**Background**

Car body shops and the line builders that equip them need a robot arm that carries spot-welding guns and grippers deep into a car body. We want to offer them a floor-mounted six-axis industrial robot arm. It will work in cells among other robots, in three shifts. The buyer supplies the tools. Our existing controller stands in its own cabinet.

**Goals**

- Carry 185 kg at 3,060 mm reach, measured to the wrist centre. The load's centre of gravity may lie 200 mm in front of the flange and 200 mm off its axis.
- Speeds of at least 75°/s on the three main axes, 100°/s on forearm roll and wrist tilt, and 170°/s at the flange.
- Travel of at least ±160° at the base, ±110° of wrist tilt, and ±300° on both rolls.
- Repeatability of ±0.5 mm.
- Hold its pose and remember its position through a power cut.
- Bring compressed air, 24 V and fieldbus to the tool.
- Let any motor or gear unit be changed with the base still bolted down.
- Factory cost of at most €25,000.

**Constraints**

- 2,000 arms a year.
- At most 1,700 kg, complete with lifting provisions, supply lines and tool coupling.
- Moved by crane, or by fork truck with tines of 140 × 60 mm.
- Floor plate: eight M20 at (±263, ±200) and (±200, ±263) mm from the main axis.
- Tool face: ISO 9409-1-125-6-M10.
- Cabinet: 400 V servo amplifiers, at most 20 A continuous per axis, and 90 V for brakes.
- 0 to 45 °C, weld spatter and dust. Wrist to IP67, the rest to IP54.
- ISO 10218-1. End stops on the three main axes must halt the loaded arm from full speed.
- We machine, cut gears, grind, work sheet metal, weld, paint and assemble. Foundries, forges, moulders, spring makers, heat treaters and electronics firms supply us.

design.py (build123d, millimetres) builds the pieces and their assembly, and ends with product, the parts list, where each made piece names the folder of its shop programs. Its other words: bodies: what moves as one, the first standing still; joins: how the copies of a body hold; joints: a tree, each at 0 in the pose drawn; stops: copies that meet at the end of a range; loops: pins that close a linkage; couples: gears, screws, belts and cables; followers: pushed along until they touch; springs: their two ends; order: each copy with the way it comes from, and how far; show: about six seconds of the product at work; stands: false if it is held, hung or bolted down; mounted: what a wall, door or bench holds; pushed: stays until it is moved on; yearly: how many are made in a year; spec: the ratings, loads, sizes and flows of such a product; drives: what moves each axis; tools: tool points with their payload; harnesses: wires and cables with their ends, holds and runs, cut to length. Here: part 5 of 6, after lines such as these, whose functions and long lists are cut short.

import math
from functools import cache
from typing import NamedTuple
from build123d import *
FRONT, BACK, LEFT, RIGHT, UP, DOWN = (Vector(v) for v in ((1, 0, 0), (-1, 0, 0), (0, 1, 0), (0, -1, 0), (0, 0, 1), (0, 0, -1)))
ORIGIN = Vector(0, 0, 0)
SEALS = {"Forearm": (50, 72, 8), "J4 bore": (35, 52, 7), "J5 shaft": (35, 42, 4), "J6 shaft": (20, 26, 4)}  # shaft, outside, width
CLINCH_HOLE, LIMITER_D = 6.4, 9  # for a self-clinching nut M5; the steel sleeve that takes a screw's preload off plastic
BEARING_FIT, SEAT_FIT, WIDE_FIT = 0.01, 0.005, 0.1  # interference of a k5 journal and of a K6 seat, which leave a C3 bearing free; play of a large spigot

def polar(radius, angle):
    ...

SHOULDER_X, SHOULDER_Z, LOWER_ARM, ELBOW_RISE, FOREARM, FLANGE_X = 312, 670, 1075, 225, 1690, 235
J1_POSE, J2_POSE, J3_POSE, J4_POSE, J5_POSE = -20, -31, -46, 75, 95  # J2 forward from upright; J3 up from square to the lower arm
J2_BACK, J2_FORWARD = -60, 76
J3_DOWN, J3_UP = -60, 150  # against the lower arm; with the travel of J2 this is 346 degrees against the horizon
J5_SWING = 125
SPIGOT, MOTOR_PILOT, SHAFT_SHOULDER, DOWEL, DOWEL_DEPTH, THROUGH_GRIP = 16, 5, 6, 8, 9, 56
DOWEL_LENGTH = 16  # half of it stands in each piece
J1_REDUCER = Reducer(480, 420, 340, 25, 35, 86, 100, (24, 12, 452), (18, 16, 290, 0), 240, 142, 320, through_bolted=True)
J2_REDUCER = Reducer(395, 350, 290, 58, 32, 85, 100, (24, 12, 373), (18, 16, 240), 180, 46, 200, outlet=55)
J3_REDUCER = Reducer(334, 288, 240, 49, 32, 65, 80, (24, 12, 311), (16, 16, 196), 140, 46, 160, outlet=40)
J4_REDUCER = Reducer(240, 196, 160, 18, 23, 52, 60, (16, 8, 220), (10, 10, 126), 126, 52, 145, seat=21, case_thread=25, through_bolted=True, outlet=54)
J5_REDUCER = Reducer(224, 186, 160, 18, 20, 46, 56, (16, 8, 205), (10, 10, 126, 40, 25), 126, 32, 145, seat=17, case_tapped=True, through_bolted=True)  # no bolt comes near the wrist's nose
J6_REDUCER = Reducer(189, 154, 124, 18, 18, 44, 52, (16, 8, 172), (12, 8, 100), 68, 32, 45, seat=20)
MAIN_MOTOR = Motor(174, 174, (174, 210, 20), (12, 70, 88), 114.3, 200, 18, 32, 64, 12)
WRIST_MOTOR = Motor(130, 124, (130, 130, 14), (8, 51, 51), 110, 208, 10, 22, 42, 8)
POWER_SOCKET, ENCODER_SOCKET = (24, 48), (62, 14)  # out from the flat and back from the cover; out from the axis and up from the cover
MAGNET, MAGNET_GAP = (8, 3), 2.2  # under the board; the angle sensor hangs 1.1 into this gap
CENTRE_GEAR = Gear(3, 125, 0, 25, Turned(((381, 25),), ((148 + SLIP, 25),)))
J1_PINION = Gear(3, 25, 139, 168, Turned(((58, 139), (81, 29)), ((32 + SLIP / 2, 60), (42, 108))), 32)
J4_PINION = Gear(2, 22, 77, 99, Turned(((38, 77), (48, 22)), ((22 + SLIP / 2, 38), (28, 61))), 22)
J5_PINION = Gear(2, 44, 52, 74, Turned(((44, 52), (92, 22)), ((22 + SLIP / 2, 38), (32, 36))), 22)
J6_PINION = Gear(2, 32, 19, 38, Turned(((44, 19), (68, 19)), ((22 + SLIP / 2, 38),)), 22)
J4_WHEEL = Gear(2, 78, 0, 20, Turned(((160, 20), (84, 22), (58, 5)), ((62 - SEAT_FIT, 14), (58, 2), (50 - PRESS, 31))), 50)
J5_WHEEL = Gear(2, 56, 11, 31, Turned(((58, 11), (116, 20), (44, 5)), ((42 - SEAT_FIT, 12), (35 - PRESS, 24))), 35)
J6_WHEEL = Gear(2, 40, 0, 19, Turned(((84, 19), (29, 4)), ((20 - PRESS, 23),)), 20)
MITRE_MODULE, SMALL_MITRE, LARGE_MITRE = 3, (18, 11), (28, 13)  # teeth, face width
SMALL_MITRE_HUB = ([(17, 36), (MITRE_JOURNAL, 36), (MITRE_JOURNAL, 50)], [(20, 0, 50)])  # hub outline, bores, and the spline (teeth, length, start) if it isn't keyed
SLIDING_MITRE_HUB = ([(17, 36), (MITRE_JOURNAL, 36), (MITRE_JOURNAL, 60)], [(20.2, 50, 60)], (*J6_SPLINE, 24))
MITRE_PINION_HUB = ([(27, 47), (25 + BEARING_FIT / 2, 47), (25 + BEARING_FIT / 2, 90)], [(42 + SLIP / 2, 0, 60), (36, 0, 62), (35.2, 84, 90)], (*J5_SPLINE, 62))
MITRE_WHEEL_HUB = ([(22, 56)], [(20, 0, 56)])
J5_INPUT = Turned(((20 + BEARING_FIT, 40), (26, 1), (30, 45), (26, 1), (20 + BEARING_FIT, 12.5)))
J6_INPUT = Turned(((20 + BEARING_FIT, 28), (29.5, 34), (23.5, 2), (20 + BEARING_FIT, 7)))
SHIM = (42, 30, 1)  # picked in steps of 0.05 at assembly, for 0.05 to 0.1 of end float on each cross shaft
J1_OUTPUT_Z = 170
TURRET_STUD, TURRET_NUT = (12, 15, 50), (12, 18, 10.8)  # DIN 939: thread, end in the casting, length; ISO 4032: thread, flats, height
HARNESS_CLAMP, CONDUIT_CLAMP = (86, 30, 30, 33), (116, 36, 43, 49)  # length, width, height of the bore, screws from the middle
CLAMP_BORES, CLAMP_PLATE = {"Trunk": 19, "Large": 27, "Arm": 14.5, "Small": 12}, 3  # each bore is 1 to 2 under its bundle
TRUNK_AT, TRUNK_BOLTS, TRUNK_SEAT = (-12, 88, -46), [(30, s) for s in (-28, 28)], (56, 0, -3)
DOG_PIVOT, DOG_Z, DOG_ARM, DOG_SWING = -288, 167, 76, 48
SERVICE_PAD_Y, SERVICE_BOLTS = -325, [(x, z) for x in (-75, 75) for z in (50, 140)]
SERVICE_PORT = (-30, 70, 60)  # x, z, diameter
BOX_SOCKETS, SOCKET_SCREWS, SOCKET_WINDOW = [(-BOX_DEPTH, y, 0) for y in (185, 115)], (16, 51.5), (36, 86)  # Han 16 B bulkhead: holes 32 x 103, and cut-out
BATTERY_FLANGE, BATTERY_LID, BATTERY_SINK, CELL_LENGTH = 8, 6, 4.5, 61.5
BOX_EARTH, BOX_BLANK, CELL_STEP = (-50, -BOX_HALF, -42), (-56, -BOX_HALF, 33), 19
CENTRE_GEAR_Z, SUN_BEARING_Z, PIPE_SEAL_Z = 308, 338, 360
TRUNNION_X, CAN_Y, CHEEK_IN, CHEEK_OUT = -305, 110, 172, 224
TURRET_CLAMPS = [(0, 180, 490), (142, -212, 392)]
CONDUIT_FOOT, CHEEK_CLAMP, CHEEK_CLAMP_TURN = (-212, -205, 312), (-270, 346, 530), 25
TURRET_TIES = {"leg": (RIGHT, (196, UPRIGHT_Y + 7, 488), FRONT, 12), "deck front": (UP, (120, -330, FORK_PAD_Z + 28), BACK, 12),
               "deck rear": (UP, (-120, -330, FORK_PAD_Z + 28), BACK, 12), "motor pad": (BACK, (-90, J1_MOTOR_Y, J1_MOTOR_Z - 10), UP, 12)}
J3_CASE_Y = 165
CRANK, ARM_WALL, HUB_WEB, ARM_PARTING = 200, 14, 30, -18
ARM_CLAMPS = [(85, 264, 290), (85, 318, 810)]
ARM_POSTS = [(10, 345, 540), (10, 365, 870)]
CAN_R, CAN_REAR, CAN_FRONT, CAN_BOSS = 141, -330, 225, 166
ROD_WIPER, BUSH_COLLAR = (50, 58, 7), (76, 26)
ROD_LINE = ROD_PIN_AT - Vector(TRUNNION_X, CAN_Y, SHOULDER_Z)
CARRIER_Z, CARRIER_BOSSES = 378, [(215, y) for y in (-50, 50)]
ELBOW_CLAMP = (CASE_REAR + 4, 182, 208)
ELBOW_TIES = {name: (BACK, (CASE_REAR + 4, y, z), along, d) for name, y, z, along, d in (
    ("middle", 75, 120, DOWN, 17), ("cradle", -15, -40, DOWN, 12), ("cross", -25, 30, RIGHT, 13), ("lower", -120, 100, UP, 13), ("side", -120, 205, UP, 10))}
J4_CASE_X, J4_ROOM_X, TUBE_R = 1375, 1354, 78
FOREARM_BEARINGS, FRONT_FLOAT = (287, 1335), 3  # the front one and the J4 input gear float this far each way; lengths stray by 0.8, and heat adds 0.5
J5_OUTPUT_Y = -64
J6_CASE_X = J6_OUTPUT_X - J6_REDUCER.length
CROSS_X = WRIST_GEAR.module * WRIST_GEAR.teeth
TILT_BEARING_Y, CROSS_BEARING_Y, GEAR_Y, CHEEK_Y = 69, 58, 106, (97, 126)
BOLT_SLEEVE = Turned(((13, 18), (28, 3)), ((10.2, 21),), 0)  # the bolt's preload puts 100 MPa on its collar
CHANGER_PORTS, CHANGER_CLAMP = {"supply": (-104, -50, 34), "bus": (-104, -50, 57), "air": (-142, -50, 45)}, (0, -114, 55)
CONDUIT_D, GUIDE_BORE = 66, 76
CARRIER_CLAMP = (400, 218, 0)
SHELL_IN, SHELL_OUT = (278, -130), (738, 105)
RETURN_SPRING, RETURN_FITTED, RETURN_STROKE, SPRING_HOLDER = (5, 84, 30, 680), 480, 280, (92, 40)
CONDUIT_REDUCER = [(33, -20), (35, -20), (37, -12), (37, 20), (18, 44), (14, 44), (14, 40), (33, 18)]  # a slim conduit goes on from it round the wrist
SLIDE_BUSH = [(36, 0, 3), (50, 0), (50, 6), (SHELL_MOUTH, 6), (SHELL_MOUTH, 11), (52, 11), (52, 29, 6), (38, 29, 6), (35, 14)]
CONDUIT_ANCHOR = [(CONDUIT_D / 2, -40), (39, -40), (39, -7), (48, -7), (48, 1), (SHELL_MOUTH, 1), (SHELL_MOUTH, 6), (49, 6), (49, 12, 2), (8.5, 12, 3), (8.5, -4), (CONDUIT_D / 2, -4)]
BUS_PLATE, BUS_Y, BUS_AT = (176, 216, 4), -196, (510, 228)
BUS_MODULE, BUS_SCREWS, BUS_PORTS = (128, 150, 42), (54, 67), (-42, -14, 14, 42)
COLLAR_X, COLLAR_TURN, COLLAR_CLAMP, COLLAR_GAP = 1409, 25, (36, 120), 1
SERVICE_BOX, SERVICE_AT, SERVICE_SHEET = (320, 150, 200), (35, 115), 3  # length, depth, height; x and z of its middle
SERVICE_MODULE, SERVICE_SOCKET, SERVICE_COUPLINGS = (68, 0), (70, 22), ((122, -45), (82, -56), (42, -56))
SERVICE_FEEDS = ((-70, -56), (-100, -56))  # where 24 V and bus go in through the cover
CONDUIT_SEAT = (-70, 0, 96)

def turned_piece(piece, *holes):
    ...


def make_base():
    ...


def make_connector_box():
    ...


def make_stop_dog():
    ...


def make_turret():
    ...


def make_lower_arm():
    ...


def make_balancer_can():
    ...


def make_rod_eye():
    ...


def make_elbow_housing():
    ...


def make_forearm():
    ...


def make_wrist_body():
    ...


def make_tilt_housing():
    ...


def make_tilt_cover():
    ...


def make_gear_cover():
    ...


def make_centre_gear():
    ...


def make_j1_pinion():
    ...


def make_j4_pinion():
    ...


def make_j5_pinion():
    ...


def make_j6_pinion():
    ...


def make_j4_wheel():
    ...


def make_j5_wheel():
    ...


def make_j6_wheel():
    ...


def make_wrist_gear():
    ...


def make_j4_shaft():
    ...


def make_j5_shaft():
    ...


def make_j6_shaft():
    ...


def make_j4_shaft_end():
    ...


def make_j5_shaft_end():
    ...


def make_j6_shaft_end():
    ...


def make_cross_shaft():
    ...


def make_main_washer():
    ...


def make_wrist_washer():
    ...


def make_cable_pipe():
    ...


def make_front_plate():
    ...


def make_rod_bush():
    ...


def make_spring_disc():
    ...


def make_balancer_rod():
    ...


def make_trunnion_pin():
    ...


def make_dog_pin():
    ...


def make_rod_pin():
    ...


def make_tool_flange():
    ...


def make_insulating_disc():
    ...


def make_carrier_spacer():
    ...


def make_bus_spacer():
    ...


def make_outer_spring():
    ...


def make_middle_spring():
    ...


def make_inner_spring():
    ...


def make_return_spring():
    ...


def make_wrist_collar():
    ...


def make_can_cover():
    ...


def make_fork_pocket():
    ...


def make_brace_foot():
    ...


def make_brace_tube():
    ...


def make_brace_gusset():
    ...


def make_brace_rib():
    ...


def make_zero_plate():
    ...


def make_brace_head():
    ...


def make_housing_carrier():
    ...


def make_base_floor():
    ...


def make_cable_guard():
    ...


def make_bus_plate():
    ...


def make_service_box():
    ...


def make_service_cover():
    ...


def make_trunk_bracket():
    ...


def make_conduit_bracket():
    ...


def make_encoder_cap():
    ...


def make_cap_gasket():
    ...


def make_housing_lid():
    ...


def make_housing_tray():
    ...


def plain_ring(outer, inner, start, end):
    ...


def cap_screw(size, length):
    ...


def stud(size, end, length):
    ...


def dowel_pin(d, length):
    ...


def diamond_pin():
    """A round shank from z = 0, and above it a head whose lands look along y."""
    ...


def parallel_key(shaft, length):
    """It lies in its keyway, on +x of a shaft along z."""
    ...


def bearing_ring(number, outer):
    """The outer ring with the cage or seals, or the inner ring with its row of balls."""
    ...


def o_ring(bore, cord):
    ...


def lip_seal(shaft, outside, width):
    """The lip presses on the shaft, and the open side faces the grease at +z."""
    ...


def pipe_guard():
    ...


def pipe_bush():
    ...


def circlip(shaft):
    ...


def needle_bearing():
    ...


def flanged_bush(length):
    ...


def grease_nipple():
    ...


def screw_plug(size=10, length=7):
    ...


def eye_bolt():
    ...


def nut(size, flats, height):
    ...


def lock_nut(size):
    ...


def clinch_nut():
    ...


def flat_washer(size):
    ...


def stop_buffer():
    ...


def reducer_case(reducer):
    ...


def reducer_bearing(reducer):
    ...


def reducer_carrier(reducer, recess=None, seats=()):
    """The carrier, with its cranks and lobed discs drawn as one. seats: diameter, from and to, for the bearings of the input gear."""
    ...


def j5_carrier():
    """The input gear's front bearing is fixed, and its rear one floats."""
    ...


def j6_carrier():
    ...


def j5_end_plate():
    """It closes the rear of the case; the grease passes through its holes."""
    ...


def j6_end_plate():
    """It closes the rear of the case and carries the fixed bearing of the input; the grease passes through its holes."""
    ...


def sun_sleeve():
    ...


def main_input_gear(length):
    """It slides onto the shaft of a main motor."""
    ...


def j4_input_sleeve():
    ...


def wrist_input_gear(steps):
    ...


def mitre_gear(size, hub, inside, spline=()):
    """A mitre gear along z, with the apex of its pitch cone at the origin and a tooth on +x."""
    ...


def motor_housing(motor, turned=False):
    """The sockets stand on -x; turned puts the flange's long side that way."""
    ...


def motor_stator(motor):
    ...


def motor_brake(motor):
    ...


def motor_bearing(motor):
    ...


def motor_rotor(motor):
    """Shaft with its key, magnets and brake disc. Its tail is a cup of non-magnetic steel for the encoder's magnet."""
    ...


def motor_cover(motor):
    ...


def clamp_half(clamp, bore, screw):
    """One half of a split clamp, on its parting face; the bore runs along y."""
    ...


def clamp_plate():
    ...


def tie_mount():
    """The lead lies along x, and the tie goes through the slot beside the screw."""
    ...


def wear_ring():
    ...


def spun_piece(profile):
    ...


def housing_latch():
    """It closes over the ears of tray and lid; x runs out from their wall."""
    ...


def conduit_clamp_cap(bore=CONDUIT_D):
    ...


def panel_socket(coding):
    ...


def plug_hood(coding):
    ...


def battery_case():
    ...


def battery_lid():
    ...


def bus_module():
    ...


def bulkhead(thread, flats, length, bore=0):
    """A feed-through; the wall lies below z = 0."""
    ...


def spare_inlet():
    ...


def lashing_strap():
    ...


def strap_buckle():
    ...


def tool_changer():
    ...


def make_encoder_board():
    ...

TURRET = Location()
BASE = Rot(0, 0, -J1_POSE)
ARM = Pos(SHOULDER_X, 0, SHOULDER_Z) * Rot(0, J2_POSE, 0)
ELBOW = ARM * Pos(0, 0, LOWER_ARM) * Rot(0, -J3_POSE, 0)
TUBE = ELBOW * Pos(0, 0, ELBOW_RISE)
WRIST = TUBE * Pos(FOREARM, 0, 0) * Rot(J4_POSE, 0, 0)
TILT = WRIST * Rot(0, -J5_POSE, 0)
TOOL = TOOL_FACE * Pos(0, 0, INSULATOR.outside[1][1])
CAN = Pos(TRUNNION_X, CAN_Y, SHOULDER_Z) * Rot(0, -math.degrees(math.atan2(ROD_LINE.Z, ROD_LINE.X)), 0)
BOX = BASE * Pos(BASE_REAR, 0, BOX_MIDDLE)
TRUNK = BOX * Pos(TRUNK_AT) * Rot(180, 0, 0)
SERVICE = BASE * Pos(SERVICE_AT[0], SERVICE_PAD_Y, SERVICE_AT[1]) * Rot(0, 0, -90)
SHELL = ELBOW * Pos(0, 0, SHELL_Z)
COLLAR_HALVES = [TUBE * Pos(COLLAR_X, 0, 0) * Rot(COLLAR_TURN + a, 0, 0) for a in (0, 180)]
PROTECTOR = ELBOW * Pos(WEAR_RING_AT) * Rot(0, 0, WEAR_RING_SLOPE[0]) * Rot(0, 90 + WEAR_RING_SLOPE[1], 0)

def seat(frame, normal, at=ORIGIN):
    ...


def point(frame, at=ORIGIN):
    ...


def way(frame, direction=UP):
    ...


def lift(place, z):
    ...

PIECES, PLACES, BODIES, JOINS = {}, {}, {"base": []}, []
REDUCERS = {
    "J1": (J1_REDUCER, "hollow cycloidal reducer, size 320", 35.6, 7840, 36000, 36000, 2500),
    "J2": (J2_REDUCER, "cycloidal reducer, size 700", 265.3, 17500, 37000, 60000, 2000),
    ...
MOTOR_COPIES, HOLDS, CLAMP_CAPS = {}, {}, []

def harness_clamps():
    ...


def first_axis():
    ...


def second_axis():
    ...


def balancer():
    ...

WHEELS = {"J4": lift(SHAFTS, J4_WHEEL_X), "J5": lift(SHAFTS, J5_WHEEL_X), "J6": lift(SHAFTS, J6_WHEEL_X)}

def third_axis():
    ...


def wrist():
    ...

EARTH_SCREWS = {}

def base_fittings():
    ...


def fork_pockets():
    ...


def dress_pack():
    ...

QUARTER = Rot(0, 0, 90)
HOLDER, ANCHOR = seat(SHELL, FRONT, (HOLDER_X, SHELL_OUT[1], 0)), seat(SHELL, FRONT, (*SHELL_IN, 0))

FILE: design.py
CLAMPS = {"trunk": seat(TRUNK, DOWN, TRUNK_SEAT) * QUARTER, "turret": Pos(TURRET_CLAMPS[0]), "stand": Pos(TURRET_CLAMPS[1]),
          "arm low": seat(ARM, LEFT, ARM_CLAMPS[0]), "arm high": seat(ARM, LEFT, ARM_CLAMPS[1]), "elbow": seat(ELBOW, BACK, ELBOW_CLAMP) * QUARTER,
          "tool": seat(TOOL, RIGHT, CHANGER_CLAMP) * QUARTER}
SADDLES = {"turret right": Pos(Vector(CONDUIT_FOOT) + CONDUIT_SEAT) * QUARTER, "turret left": seat(TURRET, LEFT, CHEEK_CLAMP) * Rot(0, 0, 90 - CHEEK_CLAMP_TURN),
           "post low": seat(ARM, LEFT, ARM_POSTS[0]), "post high": seat(ARM, LEFT, ARM_POSTS[1]), "forearm": seat(lift(ELBOW, CARRIER_Z), DOWN, CARRIER_CLAMP),
           "wrist": seat(COLLAR_HALVES[0], LEFT, (*COLLAR_CLAMP, 0)) * QUARTER}
NECK = seat(SADDLES["wrist"], RIGHT, UP * CONDUIT_CLAMP[2])
MODULES = {"base": seat(SERVICE, FRONT, (149, *SERVICE_MODULE)), "elbow": seat(ELBOW, RIGHT, (BUS_AT[0], BUS_Y - BUS_PLATE[2], BUS_AT[1]))}
INLETS = [seat(SERVICE, RIGHT, (x, -SERVICE_BOX[0] / 2, z)) for x, z in (SERVICE_SOCKET, *SERVICE_COUPLINGS)]
FEEDS = [seat(SERVICE, FRONT, (149, y, z)) for y, z in SERVICE_FEEDS]
GLAND = seat(BASE, LEFT, (SERVICE_PORT[0], SERVICE_PAD_Y, SERVICE_PORT[1]))
ORDER = [*first_axis(), *second_axis(), *third_axis(), *wrist(), *harness_clamps(), *base_fittings(), *balancer(), *dress_pack(), *fork_pockets()]


def hinge(name, on, frame, axis, at=ORIGIN, moves=None, **more):
    return {"name": name, "type": "hinge", "on": on, "moves": moves or name, "at": point(frame, at), "axis": way(frame, axis), **more}


def rod_reach(angle):
    """Distance from trunnion to rod pin, and the slope of that line, with the lower arm at angle."""
    x, z = polar(CRANK, angle)
    return math.hypot(SHOULDER_X - TRUNNION_X - x, z), -math.degrees(math.atan2(z, SHOULDER_X - TRUNNION_X - x))


JOINTS = [
    hinge("J1", "base", TURRET, UP, UP * J1_OUTPUT_Z, "turret", range=[-180 - J1_POSE, 180 - J1_POSE]),
    hinge("J2", "turret", ARM, LEFT, ORIGIN, "lower arm", range=[J2_BACK - J2_POSE, J2_FORWARD - J2_POSE]),
    hinge("J3", "lower arm", ELBOW, RIGHT, LEFT * J3_CASE_Y, "forearm", range=[J3_DOWN - J3_POSE, J3_UP - J3_POSE]),
    hinge("J4", "forearm", TUBE, FRONT, FRONT * J4_CASE_X, "wrist", range=[-360 - J4_POSE, 360 - J4_POSE]),
    hinge("J5", "wrist", WRIST, RIGHT, ORIGIN, "tilt housing", range=[-J5_SWING - J5_POSE, J5_SWING - J5_POSE]),
    hinge("J6", "tilt housing", TILT, FRONT, FRONT * FLANGE_X, "flange", range=[-360, 360]),
    hinge("stop dog", "base", BASE, UP, (DOG_PIVOT, 0, DOG_Z), range=[-DOG_SWING, DOG_SWING]),
    hinge("balancer can", "turret", CAN, LEFT),
    {**hinge("balancer rod", "balancer can", CAN, FRONT, FRONT * CAN_FRONT), "type": "slide", "range": [rod_reach(a)[0] - ROD_LINE.length for a in (0, J2_FORWARD)]},
    {**hinge("conduit", "forearm", HOLDER, UP), "type": "slide", "range": [0, RETURN_STROKE]},
    *(hinge(f"{axis} rotor", "turret" if axis < "J3" else "forearm", motor["place"], DOWN if axis > "J1" else UP) for axis, motor in MOTOR_COPIES.items()),
    hinge("J1 input", "turret", TURRET, UP, UP * CENTRE_GEAR_Z),
    *(hinge(f"{axis} shaft", "forearm", place, UP) for axis, place in WHEELS.items()),
    hinge("J5 input", "wrist", WRIST, RIGHT, LEFT * J5_OUTPUT_Y),
    hinge("first cross shaft", "wrist", WRIST, LEFT, LEFT * CROSS_BEARING_Y),
    hinge("second cross shaft", "tilt housing", TILT, LEFT, (CROSS_X, CROSS_BEARING_Y, 0)),
    hinge("J6 input", "tilt housing", TILT, FRONT, FRONT * J6_CASE_X)]
SPUR_STAGES = {"J1": (J1_PINION, CENTRE_GEAR, "J1 input", "Centre gear-1"), "J4": (J4_PINION, J4_WHEEL, "J4 shaft", "J4 wheel-1"),
               "J5": (J5_PINION, J5_WHEEL, "J5 shaft", "J5 wheel-1"), "J6": (J6_PINION, J6_WHEEL, "J6 shaft", "J6 wheel-1")}
REDUCER_INPUTS = {"J1": "J1 input", "J2": "J2 rotor", "J3": "J3 rotor", "J4": "J4 shaft", "J5": "J5 input", "J6": "J6 input"}
# Turns of each input for one of its joint. At J1 the input rides on the turning case; at J5 it sits in the standing carrier while the case turns.
RATIOS = {axis: data[2] for axis, data in REDUCERS.items()} | {"J1": -REDUCERS["J1"][2], "J5": 1 - REDUCERS["J5"][2]}
# The wrist's drives pass through its joints: the J5 shaft also turns once with J4, the first cross shaft once with J5, and the J6 shaft once with each.
COUPLES = [
    *({"follows": body, "drive": axis, "ratio": RATIOS[axis], "between": [f"{axis} input gear-1", f"{axis} {'end plate' if axis == 'J5' else 'reducer carrier'}-1"], "unit": True}
      for axis, body in REDUCER_INPUTS.items()),
    {"follows": "J5 shaft", "drive": "J5 input", "ratio": 1, "between": ["J5 mitre pinion-1", "J5 mitre wheel-1"]},
    {"follows": "second cross shaft", "drive": "J6 input", "ratio": -1, "between": ["Small mitre gear-2", "Small mitre gear-3"]},
    {"follows": "first cross shaft", "drive": "second cross shaft", "ratio": -1, "between": ["Wrist gear-1", "Wrist gear-2"]},
    {"follows": "J6 shaft", "drive": "first cross shaft", "ratio": 1, "between": ["J6 mitre pinion-1", "Small mitre gear-1"]},
    *({"follows": f"{axis} rotor", "drive": body, "ratio": -wheel.teeth / pinion.teeth, "between": [f"{axis} pinion-1", copy]} for axis, (pinion, wheel, body, copy) in SPUR_STAGES.items())]


def drive(axis, speed, **more):
    """Torque at the joint: the motor's, through its gears, at 85% efficiency. The controller holds the peak to what the reducer allows."""
    ratio = abs(RATIOS[axis]) * (SPUR_STAGES[axis][1].teeth / SPUR_STAGES[axis][0].teeth if axis in SPUR_STAGES else 1)
    rated, peak = (30, 100) if axis < "J4" else (12, 40)
    motor = MOTOR_COPIES[axis]
    return {"joint": axis, "by": [motor["stator"], motor["rotor"]], "rated": round(0.85 * ratio * rated), "peak": min(round(0.85 * ratio * peak), REDUCERS[axis][3]),
            "speed": speed, "brake": True, **more}

# ================================================================ wiring
# The controller stands in a cabinet of its own; its stop chain cuts the servo power and lets the brakes close. All rails come from there:
#   400 V three-phase from the six-axis amplifier: 18 A to each of J1 to J3 (4 mm2), 9 A to each of J4 to J6 (1.5 mm2), with PE, by Panel socket-1
#   90 V, 0.5 A from the brake output to each brake, in the motor's sleeve
#   5 V, 0.1 A and an RS-485 pair to each encoder, by Encoder socket-1; 6 V from the four cells in the connector box keeps the turn counts
#   24 V (2 A for logic, 2 A for valves, fused in the cabinet) and fieldbus come to the I/O module on the service box, and go into the box by two jumpers;
#   from there they run with 6 bar air through the conduit to the I/O module on the forearm, and on to the tool changer
# Both harnesses are tied with J1 at zero, so that it twists them 180 degrees each way: 260 a metre between their holds, or 450 if only the upright stretch gives.
# The motors' lines are therefore single fine-stranded cores that lie loose and greased in sleeves, and the encoder cables are thin: at 3.7 across and less they bear 490.
# The dress pack's lines twist 210 degrees a metre; they are of the class for 360, and are renewed with its conduit.

AXES = ("J1", "J2", "J3", "J4", "J5", "J6")
# In the order of the M23 insert with 5 poles and earth: its third place is the earth contact, which mates first and is bonded to the shell.
POWER_CORES = (("U", "brown"), ("V", "black"), ("PE", "green-yellow"), ("BRAKE+", "red"), ("BRAKE-", "blue"), ("W", "grey"))
ENCODER_CORES = (("+5V", "red", 0.1), ("GND", "black", 0.1), ("VBAT", "orange", 0.001), ("DATA_A", "white", 0.03), ("DATA_B", "blue", 0.03))
CONDUIT = "conduit 52"


def lead_end(on, by, frame, at, out, **more):
    return {"on": on, "by": by, "at": point(frame, at), "out": way(frame, out), **more}


def open_end(frame, at, out, **more):
    return {"by": "open", "at": point(frame, at), "out": way(frame, out), **more}


def breakout(frame, at, along, **more):
    return {"at": point(frame, at), "along": way(frame, Vector(along).normalized()), **more}


def led(frame, *points):
    return [point(frame, p) for p in points]


def insert_end(socket, cores):
    """The rear of a panel socket: a row of contacts for each axis."""
    place = PLACES[socket][0]
    pins = {f"{axis}{letter}": point(place, (5 * k - 12.5, 12 * row - 30, -14)) for row, axis in enumerate(AXES) for k, letter in enumerate("abcdef"[:len(cores)])}
    return lead_end(f"{socket}-1", "spring", place, DOWN * 14, DOWN, pins=pins, amps=20, mm2=4)


def motor_ends(axis):
    motor = MOTOR_COPIES[axis]
    sizes, place = motor["sizes"], motor["place"]
    return {f"{axis} power": lead_end(motor["housing"], "M23 6", place, (-sizes.flats / 2 - POWER_SOCKET[0], 0, sizes.length - POWER_SOCKET[1]), DOWN, keyed="by length and tag"),
            f"{axis} encoder": lead_end(motor["cover"], "M12 5", place, (-ENCODER_SOCKET[0], 0, sizes.length + sizes.cover + ENCODER_SOCKET[1]), BACK, keyed="by length and tag")}


def motor_wires(axis):
    wires = []
    for k, (net, colour) in enumerate(POWER_CORES):
        size, amps = (0.5, 0.5) if "BRAKE" in net else (4, 18) if axis < "J4" else (1.5, 9)
        wires.append([net if net == "PE" else f"{axis} {net}", f"power.{axis}{'abcdef'[k]}", f"{axis} power.{k + 1}", f"{size} mm2 {colour} PTFE flex 600 V", amps * (net != "PE")])
    return wires


def encoder_cable(axis):
    return {"kind": "5x0.14 screened twisted torsion robot cable", "d": 3.7, "from": "signal", "to": f"{axis} encoder",
            "cores": [[net, axis + "abcde"[k], str(k + 1), colour, load] for k, (net, colour, load) in enumerate(ENCODER_CORES)]}


def sleeved(*via):
    return {"via": list(via), "cover": "sleeve"}


def encoder_lead(axis):
    motor = MOTOR_COPIES[axis]
    top = lift(motor["place"], motor["sizes"].length + motor["sizes"].cover)
    return {"name": f"{axis} encoder lead", "after": motor["board"],
            "ends": {"socket": lead_end(motor["cover"], "lead", top, BACK * 34, UP, row=way(top, LEFT), pitch=1.25), "board": {"board": motor["board"], "ref": "J1"}},
            "runs": [["socket", 27, point(top, (-31, 0, 12)), "board"]], "wires": [[net, f"socket.{k}", f"board.{k}", f"AWG28 {colour}", load] for k, (net, colour, load) in enumerate(ENCODER_CORES, 1)]}


MOTOR_HARNESS = {
    "name": "Motors", "after": HOLDS["elbow"]["by"],
    "ends": {"power": insert_end("Panel socket", POWER_CORES), "signal": insert_end("Encoder socket", ENCODER_CORES), **{name: end for axis in AXES for name, end in motor_ends(axis).items()},
             "battery": lead_end("Battery case-1", "lead", BOX, (-55, 41, 30), LEFT, row=way(BOX, FRONT), pitch=6),
             **{net: breakout(BOX, (x, 190, 66), LEFT, by="splice") for net, x in (("VBAT", -36), ("GND", -22))}},
    "holds": {**{name: HOLDS[name] for name in ("trunk", "stand", "turret", "arm low", "arm high", "elbow", "foot", *TURRET_TIES, *ELBOW_TIES, *(f"{axis} lead" for axis in AXES))},
              "cells": breakout(BOX, (-50, 130, 62), LEFT), "box": breakout(BASE, (-320, 88, 92), FRONT),
              "shoulder": breakout(TURRET, (142, -248, 422), RIGHT), "upper": breakout(ELBOW, (130, 146, 208), RIGHT)},  # both just behind their clamps
    "runs": [["battery", 100, "cells"], ["VBAT", 66, "cells"], ["GND", 72, "cells"], ["cells", 115, *led(BOX, (-52, 180, 45)), "signal"],
             ["power", 114, "box"], ["signal", 160, "box"], ["box", 29, "trunk"],
             sleeved("trunk", 440, *led(BASE, (-200, 105, 75), (-110, 185, 40), (-20, 225, 30), (28, 195, 30)), "foot"),
             sleeved("foot", 690, (12, 60, 50), (0, 22, 140), (0, 22, 420), (0, 70, 505), "turret"),
             sleeved("foot", 720, (30, 40, 45), (24, -10, 140), (22, -12, 380), (62, -70, 455), (122, -145, 435), "stand"),
             sleeved("stand", 36, "shoulder"),
             sleeved("shoulder", 147, (165, -300, 395), "deck front", 245, "deck rear", 220, (-165, -295, 380), (-125, -235, 415), "motor pad", 100, "J1 power"),
             ["motor pad", 195, "J1 lead"],
             sleeved("shoulder", 247, (135, -285, 455), (130, -245, 490), (145, -185, 490), "leg", 180, (275, -182, 510), (308, -205, 552), "J2 power"),
             ["leg", 220, (240, -200, 560), "J2 lead"],
             {"via": ["turret", 790, (70, 310, 540), (300, 310, 640), "arm low"], "cover": "grey sleeve"},
             {"via": ["arm low", 565, *led(ARM, (85, 270, 440), (85, 250, 555), (85, 295, 670)), "arm high"], "cover": "grey sleeve"},
             {"via": ["arm high", 740, *led(ARM, (98, 352, 890), (90, 375, 1050), (130, 420, 1170)), *led(ELBOW, (126, 320, 205)), "elbow"], "cover": "grey sleeve"},
             sleeved("elbow", 36, "upper", 132, "middle", 150, "cross", 135, "lower", 110, "side", 158, "J5 power"),
             sleeved("upper", 115, "J4 power"), sleeved("lower", 125, "J6 power"),
             sleeved("middle", 200, "cradle", 215, *led(ELBOW, (105, -15, -100), (25, -25, -108)), "J3 power"),
             ["cross", 190, "J3 lead"], ["upper", 155, "J4 lead"], ["side", 190, "J5 lead"], ["lower", 195, *led(ELBOW, (115, -112, 135)), "J6 lead"],
             *([f"{axis} lead", 150, f"{axis} encoder"] for axis in AXES)],
    "wires": [[net, f"{net}.1", end, f"0.5 mm2 {colour}", 0.01] for net, pole, letter, colour in (("VBAT", 1, "c", "red"), ("GND", 2, "b", "black"))
              for end in (f"battery.{pole}", *(f"signal.{axis}{letter}" for axis in AXES))] + [wire for axis in AXES for wire in motor_wires(axis)],
    "cables": [encoder_cable(axis) for axis in AXES]}

SUPPLY_CORES = [["+24V", "1", "1", "brown", 2], ["0V", "3", "3", "blue", 2], ["+24V VALVES", "4", "4", "black", 2], ["0V VALVES", "2", "2", "white", 2]]


def module_port(module, copy, port):
    return lead_end(copy, "M12 4", MODULES[module], (-BUS_MODULE[0] / 2 - 6, BUS_PORTS[port], 24), BACK, keyed="by coding")


DRESS_HARNESS = {
    "name": "Dress pack", "after": "Return spring-1",
    "ends": {**{name: lead_end(f"Feed-through-{k + 1}", "M12 4", FEEDS[k], DOWN * 18, DOWN, keyed="by coding", exit=UP) for k, name in enumerate(("supply feed", "bus feed"))},
             "air": lead_end("Hose coupling-1", "fitting", INLETS[1], DOWN * 18, DOWN),
             **{name: module_port("elbow", "Bus module-2", k) for k, name in enumerate(("supply in", "bus in", "bus out", "supply out"))},
             **{f"tool {name}": lead_end("Tool changer-1", "fitting" if name == "air" else "M12 4", TOOL, at, RIGHT, keyed="by coding") for name, at in CHANGER_PORTS.items()}},
    "holds": {**{name: HOLDS[name] for name in (*SADDLES, "tool", "service foot") if name != "wrist"},
              "port": breakout(GLAND, DOWN * 24, UP), "service": breakout(GLAND, UP * 2, UP, by="Split gland-1"), "fan": breakout(ELBOW, (370, -60, 105), RIGHT),
              "gather": breakout(SHELL, (SHELL_IN[0] + 60, SHELL_IN[1], 0), FRONT), "ring": breakout(PROTECTOR, ORIGIN, UP, by="Wear ring-1"),
              "housing in": breakout(ANCHOR, DOWN * 14, UP, by="Conduit anchor-1"), "holder": breakout(HOLDER, DOWN * (SPRING_HOLDER[1] / 2), UP, by="Spring holder-1"),
              "neck": breakout(NECK, ORIGIN, UP, by="Conduit reducer-1")},
    "runs": [["supply feed", 340, *led(SERVICE, (105, -30, 45), (100, 20, -5), (80, -25, -45)), "port"], ["bus feed", 440, *led(SERVICE, (105, -45, 65), (100, 40, 5), (85, -15, -55)), "port"],
             ["air", 155, "port"], ["port", 26, "service"],
             ["service", 190, "service foot", 860, (5, -60, 48), (-20, -16, 150), (-20, -8, 400), (-45, -85, 470), (-140, -170, 455), "turret right"],
             {"via": ["turret right", 900, (-430, -130, 420), (-480, 90, 400), (-420, 320, 440), "turret left"], "cover": CONDUIT},
             {"via": ["turret left", 1260, (0, 410, 600), (280, 420, 680), (240, 400, 880), "post low"], "cover": CONDUIT},
             {"via": ["post low", 331, "post high"], "cover": CONDUIT},
             {"via": ["post high", 1270, *led(ARM, (60, 460, 1150), (300, 520, 1220)), *led(ELBOW, (400, 400, 340)), "forearm"], "cover": CONDUIT},
             {"via": ["forearm", 420, *led(ELBOW, (390, 125, 260), (380, 70, 130)), "fan"], "cover": "ties"},
             ["fan", 240, *led(ELBOW, (335, -170, 140)), "supply in"], ["fan", 270, *led(ELBOW, (320, -180, 160)), "bus in"],
             ["fan", 905, *led(ELBOW, (440, -170, 50), (580, -190, 80), (620, -190, 250), (520, -160, 400)), "gather"],
             ["bus out", 325, *led(ELBOW, (350, -215, 290), (395, -165, 400)), "gather"], ["supply out", 275, *led(ELBOW, (365, -215, 320), (385, -170, 410)), "gather"],
             ["gather", 75, "housing in"],
             {"via": ["housing in", 900, *led(SHELL, *((*polar(128, a), 0) for a in range(270, 89, -30))), "holder"], "cover": CONDUIT},
             {"via": ["holder", 660, "ring", 594, *led(TUBE, (1170, 190, 160)), "neck"], "cover": CONDUIT},
             # With J4 and J6 both at their ends the wrist takes up 140 more than this, which is half of what the return spring lets out.
             {"via": ["neck", 1400, *led(TUBE, (1700, 230, 170), (1860, 120, 400), (1850, -150, 440), (1810, -250, 240)), "tool"], "cover": "conduit 22"},
             ["tool", 145, "tool supply"], ["tool", 155, "tool bus"], ["tool", 210, "tool air"]],
    "cables": [*({"kind": "4x0.75 torsion robot cable", "d": 7, "from": a, "to": b, "cores": SUPPLY_CORES} for a, b in (("supply feed", "supply in"), ("supply out", "tool supply"))),
               *({"kind": "green Cat5 torsion robot cable", "d": 6.5, "from": a, "to": b} for a, b in (("bus feed", "bus in"), ("bus out", "tool bus"))),
               {"kind": "green PU hose", "d": 12, "from": "air", "to": "tool air"}]}


def floor_line(name, kind, d, length, start, points):
    """A line from the base to the floor duct."""
    *lead, end = points
    return {"name": name, "ends": {"robot": start, "duct": open_end(BASE, end, FRONT)}, "runs": [["robot", length, *led(BASE, *lead), "duct"]],
            "cables": [{"kind": kind, "d": d, "from": "robot", "to": "duct"}]}


def jumper(name, k, length, points, **cable):
    """From the I/O module on the service box, in through the cover."""
    ends = {"module": module_port("base", "Bus module-1", k), "cover": lead_end(f"Feed-through-{k + 1}", "M12 4", FEEDS[k], UP * 18, UP, keyed="by coding")}
    return {"name": name, "ends": ends, "runs": [["module", length, *led(SERVICE, *points), "cover"]], "cables": [{"from": "module", "to": "cover", **cable}]}


def earth_jumper(name, length):
    place, (first, second, nut) = MODULES[name], EARTH_SCREWS[name]
    ends = {end: lead_end(screw, "ring M5", place, at, LEFT, row=way(place)) for end, (screw, at) in (("module", first), ("sheet", second))}
    return {"name": f"Earth jumper, {name}", "after": nut, "ends": ends, "runs": [["module", length, point(place, (first[1] + second[1]) / 2 + (0, 0.4 * length, 12)), "sheet"]],
            "wires": [["PE", "module.1", "sheet.1", "4 mm2 green-yellow"]]}


JUMPERS = [earth_jumper("base", 130), earth_jumper("elbow", 190),
           jumper("Supply jumper", 0, 255, [(200, -135, -30), (255, -110, -45)], kind="4x0.75 robot cable", d=7, cores=SUPPLY_CORES),
           jumper("Bus jumper", 1, 280, [(200, -160, -14), (255, -140, -40)], kind="green Cat5 robot cable", d=6.5)]
FLOOR_LINES = [
    *(floor_line(f"{name} line", "ready-made robot connection cable", d, 223, lead_end(socket, "heavy-duty", BOX, Vector(at) + BACK * 132, BACK, drawn=hood), [(-780, at[1], 60)])
      for name, socket, hood, d, at in (("Encoder", "Encoder socket-1", "Encoder hood-1", 16, BOX_SOCKETS[0]), ("Motor", "Panel socket-1", "Plug hood-1", 24, BOX_SOCKETS[1]))),
    floor_line("Air line", "light blue PU hose", 12, 420, lead_end("Hose coupling-1", "fitting", INLETS[1], UP * 30, UP), [(-560, -440, 30)]),
    floor_line("Supply line", "ready-made 24 V cable", 10, 592, module_port("base", "Bus module-1", 3), [(-300, -460, 70), (-560, -400, 24)]),
    floor_line("Bus line", "grey Cat5 cable", 8, 578, module_port("base", "Bus module-1", 2), [(-300, -500, 56), (-560, -490, 24)]),
    {"name": "Earth lead", "ends": {"stud": lead_end("Screw M8x12-1", "ring M8", BOX, Vector(BOX_EARTH) + LEFT, BACK, row=way(BOX, RIGHT)), "duct": open_end(BASE, (-560, -320, 8), FRONT)},
     "runs": [["stud", 200, "duct"]], "wires": [["PE", "stud.1", "duct.1", "16 mm2 green-yellow"]]}]
HARNESSES = [MOTOR_HARNESS, *(encoder_lead(axis) for axis in AXES), DRESS_HARNESS, *JUMPERS, *FLOOR_LINES]


def copies(name, piece):
    return [place * piece for place in PLACES[name]]


if __name__ == "__main__":
    assembly = Compound(children=[
        *copies("Base", make_base()),  # Base
        *copies("Base floor", make_base_floor()),  # Base floor
        *copies("Connector box", make_connector_box()),  # Connector box
        *copies("Stop dog", make_stop_dog()),  # Stop dog
        *copies("Dog pin", make_dog_pin()),  # Dog pin
        *copies("Trunk bracket", make_trunk_bracket()),  # Trunk bracket
        *copies("Cable pipe", make_cable_pipe()),  # Cable pipe
        *copies("Turret", make_turret()),  # Turret
        *copies("Lower arm", make_lower_arm()),  # Lower arm
        *copies("Balancer can", make_balancer_can()),  # Balancer can
        *copies("Can cover", make_can_cover()),  # Can cover
        *copies("Front plate", make_front_plate()),  # Front plate
        *copies("Rod bush", make_rod_bush()),  # Rod bush
        *copies("Spring disc", make_spring_disc()),  # Spring disc
        *copies("Balancer rod", make_balancer_rod()),  # Balancer rod
        *copies("Rod eye", make_rod_eye()),  # Rod eye
        *copies("Outer spring", make_outer_spring()),  # Outer spring
        *copies("Middle spring", make_middle_spring()),  # Middle spring
        *copies("Inner spring", make_inner_spring()),  # Inner spring
        *copies("Return spring", make_return_spring()),  # Return spring
        *copies("Trunnion pin", make_trunnion_pin()),  # Trunnion pin
        *copies("Rod pin", make_rod_pin()),  # Rod pin
        *copies("Elbow housing", make_elbow_housing()),  # Elbow housing
        *copies("Forearm", make_forearm()),  # Forearm
        *copies("Wrist body", make_wrist_body()),  # Wrist body
        *copies("Tilt housing", make_tilt_housing()),  # Tilt housing
        *copies("Tilt cover", make_tilt_cover()),  # Tilt cover
        *copies("Gear cover", make_gear_cover()),  # Gear cover
        *copies("Centre gear", make_centre_gear()),  # Centre gear
        *copies("J1 pinion", make_j1_pinion()),  # J1 pinion
        *copies("J4 pinion", make_j4_pinion()),  # J4 pinion
        *copies("J5 pinion", make_j5_pinion()),  # J5 pinion
        *copies("J6 pinion", make_j6_pinion()),  # J6 pinion
        *copies("J4 wheel", make_j4_wheel()),  # J4 wheel
        *copies("J5 wheel", make_j5_wheel()),  # J5 wheel
        *copies("J6 wheel", make_j6_wheel()),  # J6 wheel
        *copies("Wrist gear", make_wrist_gear()),  # Wrist gear
        *copies("J4 shaft", make_j4_shaft()),  # J4 shaft
        *copies("J5 shaft", make_j5_shaft()),  # J5 shaft
        *copies("J6 shaft", make_j6_shaft()),  # J6 shaft
        *copies("J4 shaft end", make_j4_shaft_end()),  # J4 shaft end
        *copies("J5 shaft end", make_j5_shaft_end()),  # J5 shaft end
        *copies("J6 shaft end", make_j6_shaft_end()),  # J6 shaft end
        *copies("Cross shaft", make_cross_shaft()),  # Cross shaft
        *copies("Zero plate", make_zero_plate()),  # Zero plate
        *copies("Main washer", make_main_washer()),  # Main washer
        *copies("Wrist washer", make_wrist_washer()),  # Wrist washer
        *copies("Tool flange", make_tool_flange()),  # Tool flange
        *copies("Insulating disc", make_insulating_disc()),  # Insulating disc
        *copies("Encoder cap", make_encoder_cap()),  # Encoder cap
        *copies("Cap gasket", make_cap_gasket()),  # Cap gasket
        *copies("Encoder board", make_encoder_board()),  # Encoder board
        *copies("Fork pocket", make_fork_pocket()),  # Fork pocket
        *copies("Brace foot", make_brace_foot()),  # Brace foot
        *copies("Brace tube", make_brace_tube()),  # Brace tube
        *copies("Brace gusset", make_brace_gusset()),  # Brace gusset
        *copies("Brace rib", make_brace_rib()),  # Brace rib
        *copies("Brace head", make_brace_head()),  # Brace head
        *copies("Service box", make_service_box()),  # Service box
        *copies("Service cover", make_service_cover()),  # Service cover
        *copies("Conduit bracket", make_conduit_bracket()),  # Conduit bracket
        *copies("Cable guard", make_cable_guard()),  # Cable guard
        *copies("Housing carrier", make_housing_carrier()),  # Housing carrier
        *copies("Bus plate", make_bus_plate()),  # Bus plate
        *copies("Carrier spacer", make_carrier_spacer()),  # Carrier spacer
        *copies("Bus spacer", make_bus_spacer()),  # Bus spacer
        *copies("Housing tray", make_housing_tray()),  # Housing tray
        *copies("Housing lid", make_housing_lid()),  # Housing lid
        *copies("Wrist collar", make_wrist_collar()),  # Wrist collar
        *copies("J1 reducer case", reducer_case(J1_REDUCER)),  # J1 reducer case
        *copies("J1 reducer carrier", reducer_carrier(J1_REDUCER, (175 - SEAT_FIT, 18))),  # J1 reducer carrier
        *copies("J1 main bearing", reducer_bearing(J1_REDUCER)),  # J1 main bearing
        *copies("J1 input gear", sun_sleeve()),  # J1 input gear
        *copies("J2 reducer case", reducer_case(J2_REDUCER)),  # J2 reducer case
        *copies("J2 reducer carrier", reducer_carrier(J2_REDUCER)),  # J2 reducer carrier
        *copies("J2 main bearing", reducer_bearing(J2_REDUCER)),  # J2 main bearing
        *copies("J2 input gear", main_input_gear(178)),  # J2 input gear
        *copies("J3 reducer case", reducer_case(J3_REDUCER)),  # J3 reducer case
        *copies("J3 reducer carrier", reducer_carrier(J3_REDUCER)),  # J3 reducer carrier
        *copies("J3 main bearing", reducer_bearing(J3_REDUCER)),  # J3 main bearing
        *copies("J3 input gear", main_input_gear(205)),  # J3 input gear
        *copies("J4 reducer case", reducer_case(J4_REDUCER)),  # J4 reducer case
        *copies("J4 reducer carrier", reducer_carrier(J4_REDUCER, (64, 44 + FRONT_FLOAT))),  # J4 reducer carrier
        *copies("J4 main bearing", reducer_bearing(J4_REDUCER)),  # J4 main bearing
        *copies("J4 input gear", j4_input_sleeve()),  # J4 input gear
        *copies("J5 reducer case", reducer_case(J5_REDUCER)),  # J5 reducer case
        *copies("J5 reducer carrier", j5_carrier()),  # J5 reducer carrier
        *copies("J5 main bearing", reducer_bearing(J5_REDUCER)),  # J5 main bearing
        *copies("J5 input gear", wrist_input_gear(J5_INPUT)),  # J5 input gear
        *copies("J5 end plate", j5_end_plate()),  # J5 end plate
        *copies("J6 reducer case", reducer_case(J6_REDUCER)),  # J6 reducer case
        *copies("J6 reducer carrier", j6_carrier()),  # J6 reducer carrier
        *copies("J6 main bearing", reducer_bearing(J6_REDUCER)),  # J6 main bearing
        *copies("J6 input gear", wrist_input_gear(J6_INPUT)),  # J6 input gear
        *copies("J6 end plate", j6_end_plate()),  # J6 end plate
        *copies("Main motor housing", motor_housing(MAIN_MOTOR)),  # Main motor housing
        *copies("Main motor stator", motor_stator(MAIN_MOTOR)),  # Main motor stator
        *copies("Main motor rotor", motor_rotor(MAIN_MOTOR)),  # Main motor rotor
        *copies("Main motor brake", motor_brake(MAIN_MOTOR)),  # Main motor brake
        *copies("Main motor bearing", motor_bearing(MAIN_MOTOR)),  # Main motor bearing
        *copies("Main motor cover", motor_cover(MAIN_MOTOR)),  # Main motor cover
        *copies("Wrist motor housing", motor_housing(WRIST_MOTOR)),  # Wrist motor housing
        *copies("Wrist motor stator", motor_stator(WRIST_MOTOR)),  # Wrist motor stator
        *copies("Wrist motor rotor", motor_rotor(WRIST_MOTOR)),  # Wrist motor rotor
        *copies("Wrist motor brake", motor_brake(WRIST_MOTOR)),  # Wrist motor brake
        *copies("Wrist motor bearing", motor_bearing(WRIST_MOTOR)),  # Wrist motor bearing
        *copies("Wrist motor cover", motor_cover(WRIST_MOTOR)),  # Wrist motor cover
        *copies("J2 motor housing", motor_housing(MAIN_MOTOR, turned=True)),  # J2 motor housing
        *copies("Encoder magnet", plain_ring(MAGNET[0], 0, 0, MAGNET[1])),  # Encoder magnet
        *copies("Small mitre gear", mitre_gear(SMALL_MITRE, *SMALL_MITRE_HUB)),  # Small mitre gear
        *copies("J6 mitre pinion", mitre_gear(SMALL_MITRE, *SLIDING_MITRE_HUB)),  # J6 mitre pinion
        *copies("J5 mitre pinion", mitre_gear(LARGE_MITRE, *MITRE_PINION_HUB)),  # J5 mitre pinion
        *copies("J5 mitre wheel", mitre_gear(LARGE_MITRE, *MITRE_WHEEL_HUB)),  # J5 mitre wheel
        *copies("Mitre spacer", plain_ring(26, 20.1, 0, 8)),  # Mitre spacer
        *copies("Tail spacer", plain_ring(23.5, 20.1, 0, 3)),  # Tail spacer
        *copies("Bearing spacer", plain_ring(41.9, 37, 0, 10)),  # Bearing spacer
        *copies("Shim", plain_ring(*SHIM[:2], 0, SHIM[2])),  # Shim
        *copies("Needle bearing", needle_bearing()),  # Needle bearing
        *copies("Circlip 35", circlip(35)),  # Circlip 35
        *copies("Circlip 50", circlip(50)),  # Circlip 50
        *copies("Trunnion bush", flanged_bush(26)),  # Trunnion bush
        *copies("Eye bush", flanged_bush(20)),  # Eye bush
        *copies("Pipe seal", lip_seal(115, 140, 12)),  # Pipe seal
        *copies("Tilt seal", lip_seal(60, 85, 8)),  # Tilt seal
        *copies("Forearm seal", lip_seal(*SEALS["Forearm"])),  # Forearm seal
        *copies("J4 bore seal", lip_seal(*SEALS["J4 bore"])),  # J4 bore seal
        *copies("J5 shaft seal", lip_seal(*SEALS["J5 shaft"])),  # J5 shaft seal
        *copies("J6 shaft seal", lip_seal(*SEALS["J6 shaft"])),  # J6 shaft seal
        *copies("Rod wiper", lip_seal(*ROD_WIPER)),  # Rod wiper
        *copies("Pipe bush", pipe_bush()),  # Pipe bush
        *copies("Sealing cap", plain_ring(90, 0, 0, 10)),  # Sealing cap
        *copies("Flange cap", plain_ring(22, 0, 0, 7)),  # Flange cap
        *copies("Pipe guard", pipe_guard()),  # Pipe guard
        *copies("Buffer", stop_buffer()),  # Buffer
        *copies("Grease nipple", grease_nipple()),  # Grease nipple
        *copies("Grease plug", screw_plug()),  # Grease plug
        *copies("Drain plug", screw_plug(16, 12)),  # Drain plug
        *copies("Eye bolt", eye_bolt()),  # Eye bolt
        *copies("Turret stud", stud(*TURRET_STUD)),  # Turret stud
        *copies("Nut M12", nut(*TURRET_NUT)),  # Nut M12
        *copies("Rod nut", nut(36, 55, 31)),  # Rod nut
        *copies("Large clamp half", clamp_half(HARNESS_CLAMP, CLAMP_BORES["Large"], 6)),  # Large clamp half
        *copies("Arm clamp half", clamp_half(HARNESS_CLAMP, CLAMP_BORES["Arm"], 6)),  # Arm clamp half
        *copies("Small clamp half", clamp_half(HARNESS_CLAMP, CLAMP_BORES["Small"], 6)),  # Small clamp half
        *copies("Trunk clamp half", clamp_half(HARNESS_CLAMP, CLAMP_BORES["Trunk"], 6)),  # Trunk clamp half
        *copies("Clamp plate", clamp_plate()),  # Clamp plate
        *copies("Tie mount", tie_mount()),  # Tie mount
        *copies("Black conduit cap", conduit_clamp_cap()),  # Black conduit cap
        *copies("Red conduit cap", conduit_clamp_cap()),  # Red conduit cap
        *copies("Conduit saddle", clamp_half(CONDUIT_CLAMP, CONDUIT_D, 8)),  # Conduit saddle
        *copies("Guide saddle", clamp_half(CONDUIT_CLAMP, GUIDE_BORE, 8)),  # Guide saddle
        *copies("Guide cap", conduit_clamp_cap(GUIDE_BORE)),  # Guide cap
        *copies("Spring holder", plain_ring(SPRING_HOLDER[0], CONDUIT_D, -SPRING_HOLDER[1], 0)),  # Spring holder
        *copies("Slide bush", spun_piece(SLIDE_BUSH)),  # Slide bush
        *copies("Conduit anchor", spun_piece(CONDUIT_ANCHOR)),  # Conduit anchor
        *copies("Conduit reducer", spun_piece(CONDUIT_REDUCER)),  # Conduit reducer
        *copies("Housing latch", housing_latch()),  # Housing latch
        *copies("Wear ring", wear_ring()),  # Wear ring
        *copies("Panel socket", panel_socket("motor")),  # Panel socket
        *copies("Plug hood", plug_hood("motor")),  # Plug hood
        *copies("Encoder socket", panel_socket("encoder")),  # Encoder socket
        *copies("Encoder hood", plug_hood("encoder")),  # Encoder hood
        *copies("Lashing strap", lashing_strap()),  # Lashing strap
        *copies("Strap buckle", strap_buckle()),  # Strap buckle
        *copies("Battery case", battery_case()),  # Battery case
        *copies("Battery lid", battery_lid()),  # Battery lid
        *copies("Battery cell", plain_ring(34, 0, 0, CELL_LENGTH)),  # Battery cell
        *copies("Bus module", bus_module()),  # Bus module
        *copies("Spare inlet", spare_inlet()),  # Spare inlet
        *copies("Split gland", bulkhead(32, 41, 22, 18)),  # Split gland
        *copies("Feed-through", bulkhead(16, 19, 18)),  # Feed-through
        *copies("Panel nut M32", nut(32, 38, 5)),  # Panel nut M32
        *copies("Hose coupling", bulkhead(16, 24, 30)),  # Hose coupling
        *copies("Panel nut M16", nut(16, 22, 5)),  # Panel nut M16

        *copies("Tool changer", tool_changer()),  # Tool changer
        *copies("Bearing 6004 inner", bearing_ring("6004", outer=False)),  # Bearing 6004 inner
        *copies("Bearing 6004 outer", bearing_ring("6004", outer=True)),  # Bearing 6004 outer
        *copies("Bearing 6804 inner", bearing_ring("6804", outer=False)),  # Bearing 6804 inner
        *copies("Bearing 6804 outer", bearing_ring("6804", outer=True)),  # Bearing 6804 outer
        *copies("Bearing ET2520 inner", bearing_ring("ET2520", outer=False)),  # Bearing ET2520 inner
        *copies("Bearing ET2520 outer", bearing_ring("ET2520", outer=True)),  # Bearing ET2520 outer
        *copies("Bearing 6007 inner", bearing_ring("6007", outer=False)),  # Bearing 6007 inner
        *copies("Bearing 6007 outer", bearing_ring("6007", outer=True)),  # Bearing 6007 outer
        *copies("Bearing 6010 inner", bearing_ring("6010", outer=False)),  # Bearing 6010 inner
        *copies("Bearing 6010 outer", bearing_ring("6010", outer=True)),  # Bearing 6010 outer
        *copies("Bearing 61806 inner", bearing_ring("61806", outer=False)),  # Bearing 61806 inner
        *copies("Bearing 61806 outer", bearing_ring("61806", outer=True)),  # Bearing 61806 outer
        *copies("Bearing 61810 inner", bearing_ring("61810", outer=False)),  # Bearing 61810 inner
        *copies("Bearing 61810 outer", bearing_ring("61810", outer=True)),  # Bearing 61810 outer
        *copies("Bearing 61828 inner", bearing_ring("61828", outer=False)),  # Bearing 61828 inner
        *copies("Bearing 61828 outer", bearing_ring("61828", outer=True)),  # Bearing 61828 outer
        *copies("Bearing 61912 inner", bearing_ring("61912", outer=False)),  # Bearing 61912 inner
        *copies("Bearing 61912 outer", bearing_ring("61912", outer=True)),  # Bearing 61912 outer
        *copies("Diamond pin 8x16", diamond_pin()),  # Diamond pin 8x16
        *copies("Dowel 8x16", dowel_pin(DOWEL, DOWEL_LENGTH)),  # Dowel 8x16
        *copies("Dowel 10x20", dowel_pin(10, 20)),  # Dowel 10x20
        *copies("Key 6x6x14", parallel_key(20, 14)),  # Key 6x6x14
        *copies("Key 6x6x18", parallel_key(20, 18)),  # Key 6x6x18
        *copies("Key 8x5x18", parallel_key(35, 18)),  # Key 8x5x18
        *copies("Key 10x6x25", parallel_key(50, 25)),  # Key 10x6x25
        *copies("Key 10x6x28", parallel_key(50, 28)),  # Key 10x6x28
        *copies("Lock nut M5", lock_nut(5)),  # Lock nut M5
        *copies("Lock nut M8", lock_nut(8)),  # Lock nut M8
        *copies("Clinch nut", clinch_nut()),  # Clinch nut
        *copies("Washer M6", flat_washer(6)),  # Washer M6
        *copies("Washer M10", flat_washer(10)),  # Washer M10
        *copies("Washer M12", flat_washer(12)),  # Washer M12
        *copies("Washer M16", flat_washer(16)),  # Washer M16
        *copies("Steel sleeve 4", plain_ring(LIMITER_D, 6.2, 0, 4)),  # Steel sleeve 4
        *copies("Bolt sleeve", turned_piece(BOLT_SLEEVE)),  # Bolt sleeve
        *copies("O-ring 45x3", o_ring(45, 3)),  # O-ring 45x3
        *copies("O-ring 145x3", o_ring(145, 3)),  # O-ring 145x3
        *copies("O-ring 160x3", o_ring(160, 3)),  # O-ring 160x3
        *copies("O-ring 175x2.5", o_ring(175, 2.5)),  # O-ring 175x2.5
        *copies("O-ring 200x3", o_ring(200, 3)),  # O-ring 200x3
        *copies("O-ring 110x3", o_ring(110, 3)),  # O-ring 110x3
        *copies("O-ring 116x2.5", o_ring(116, 2.5)),  # O-ring 116x2.5
        *copies("O-ring 120x2.5", o_ring(120, 2.5)),  # O-ring 120x2.5
        *copies("O-ring 149x3", o_ring(149, 3)),  # O-ring 149x3
        *copies("O-ring 181x3", o_ring(181, 3)),  # O-ring 181x3
        *copies("O-ring 191x3", o_ring(191, 3)),  # O-ring 191x3
        *copies("O-ring 283x3", o_ring(283, 3)),  # O-ring 283x3
        *copies("O-ring 320x3", o_ring(320, 3)),  # O-ring 320x3
        *copies("O-ring 345x3", o_ring(345, 3)),  # O-ring 345x3
        *copies("O-ring 415x3", o_ring(415, 3)),  # O-ring 415x3
        *copies("Screw M3x8", cap_screw(3, 8)),  # Screw M3x8
        *copies("Screw M4x10", cap_screw(4, 10)),  # Screw M4x10
        *copies("Screw M4x12", cap_screw(4, 12)),  # Screw M4x12
        *copies("Screw M4x20", cap_screw(4, 20)),  # Screw M4x20
        *copies("Screw M5x10", cap_screw(5, 10)),  # Screw M5x10
        *copies("Screw M5x16", cap_screw(5, 16)),  # Screw M5x16
        *copies("Screw M6x12", cap_screw(6, 12)),  # Screw M6x12
        *copies("Screw M6x16", cap_screw(6, 16)),  # Screw M6x16
        *copies("Screw M6x20", cap_screw(6, 20)),  # Screw M6x20
        *copies("Screw M6x25", cap_screw(6, 25)),  # Screw M6x25
        *copies("Screw M6x70", cap_screw(6, 70)),  # Screw M6x70
        *copies("Screw M6x75", cap_screw(6, 75)),  # Screw M6x75
        *copies("Screw M8x12", cap_screw(8, 12)),  # Screw M8x12
        *copies("Screw M8x16", cap_screw(8, 16)),  # Screw M8x16
        *copies("Screw M8x20", cap_screw(8, 20)),  # Screw M8x20
        *copies("Screw M8x25", cap_screw(8, 25)),  # Screw M8x25
        *copies("Screw M8x30", cap_screw(8, 30)),  # Screw M8x30
        *copies("Screw M8x35", cap_screw(8, 35)),  # Screw M8x35
        *copies("Screw M8x45", cap_screw(8, 45)),  # Screw M8x45
        *copies("Screw M8x70", cap_screw(8, 70)),  # Screw M8x70
        *copies("Screw M8x75", cap_screw(8, 75)),  # Screw M8x75
        *copies("Screw M10x20", cap_screw(10, 20)),  # Screw M10x20
        *copies("Screw M10x40", cap_screw(10, 40)),  # Screw M10x40
        *copies("Screw M10x50", cap_screw(10, 50)),  # Screw M10x50
        *copies("Screw M10x70", cap_screw(10, 70)),  # Screw M10x70
        *copies("Screw M10x80", cap_screw(10, 80)),  # Screw M10x80
        *copies("Screw M10x120", cap_screw(10, 120)),  # Screw M10x120
        *copies("Screw M12x35", cap_screw(12, 35)),  # Screw M12x35
        *copies("Screw M12x45", cap_screw(12, 45)),  # Screw M12x45
        *copies("Screw M12x50", cap_screw(12, 50)),  # Screw M12x50
        *copies("Screw M16x35", cap_screw(16, 35)),  # Screw M16x35
        *copies("Screw M16x55", cap_screw(16, 55)),  # Screw M16x55
        *copies("Screw M16x80", cap_screw(16, 80)),  # Screw M16x80
    ])
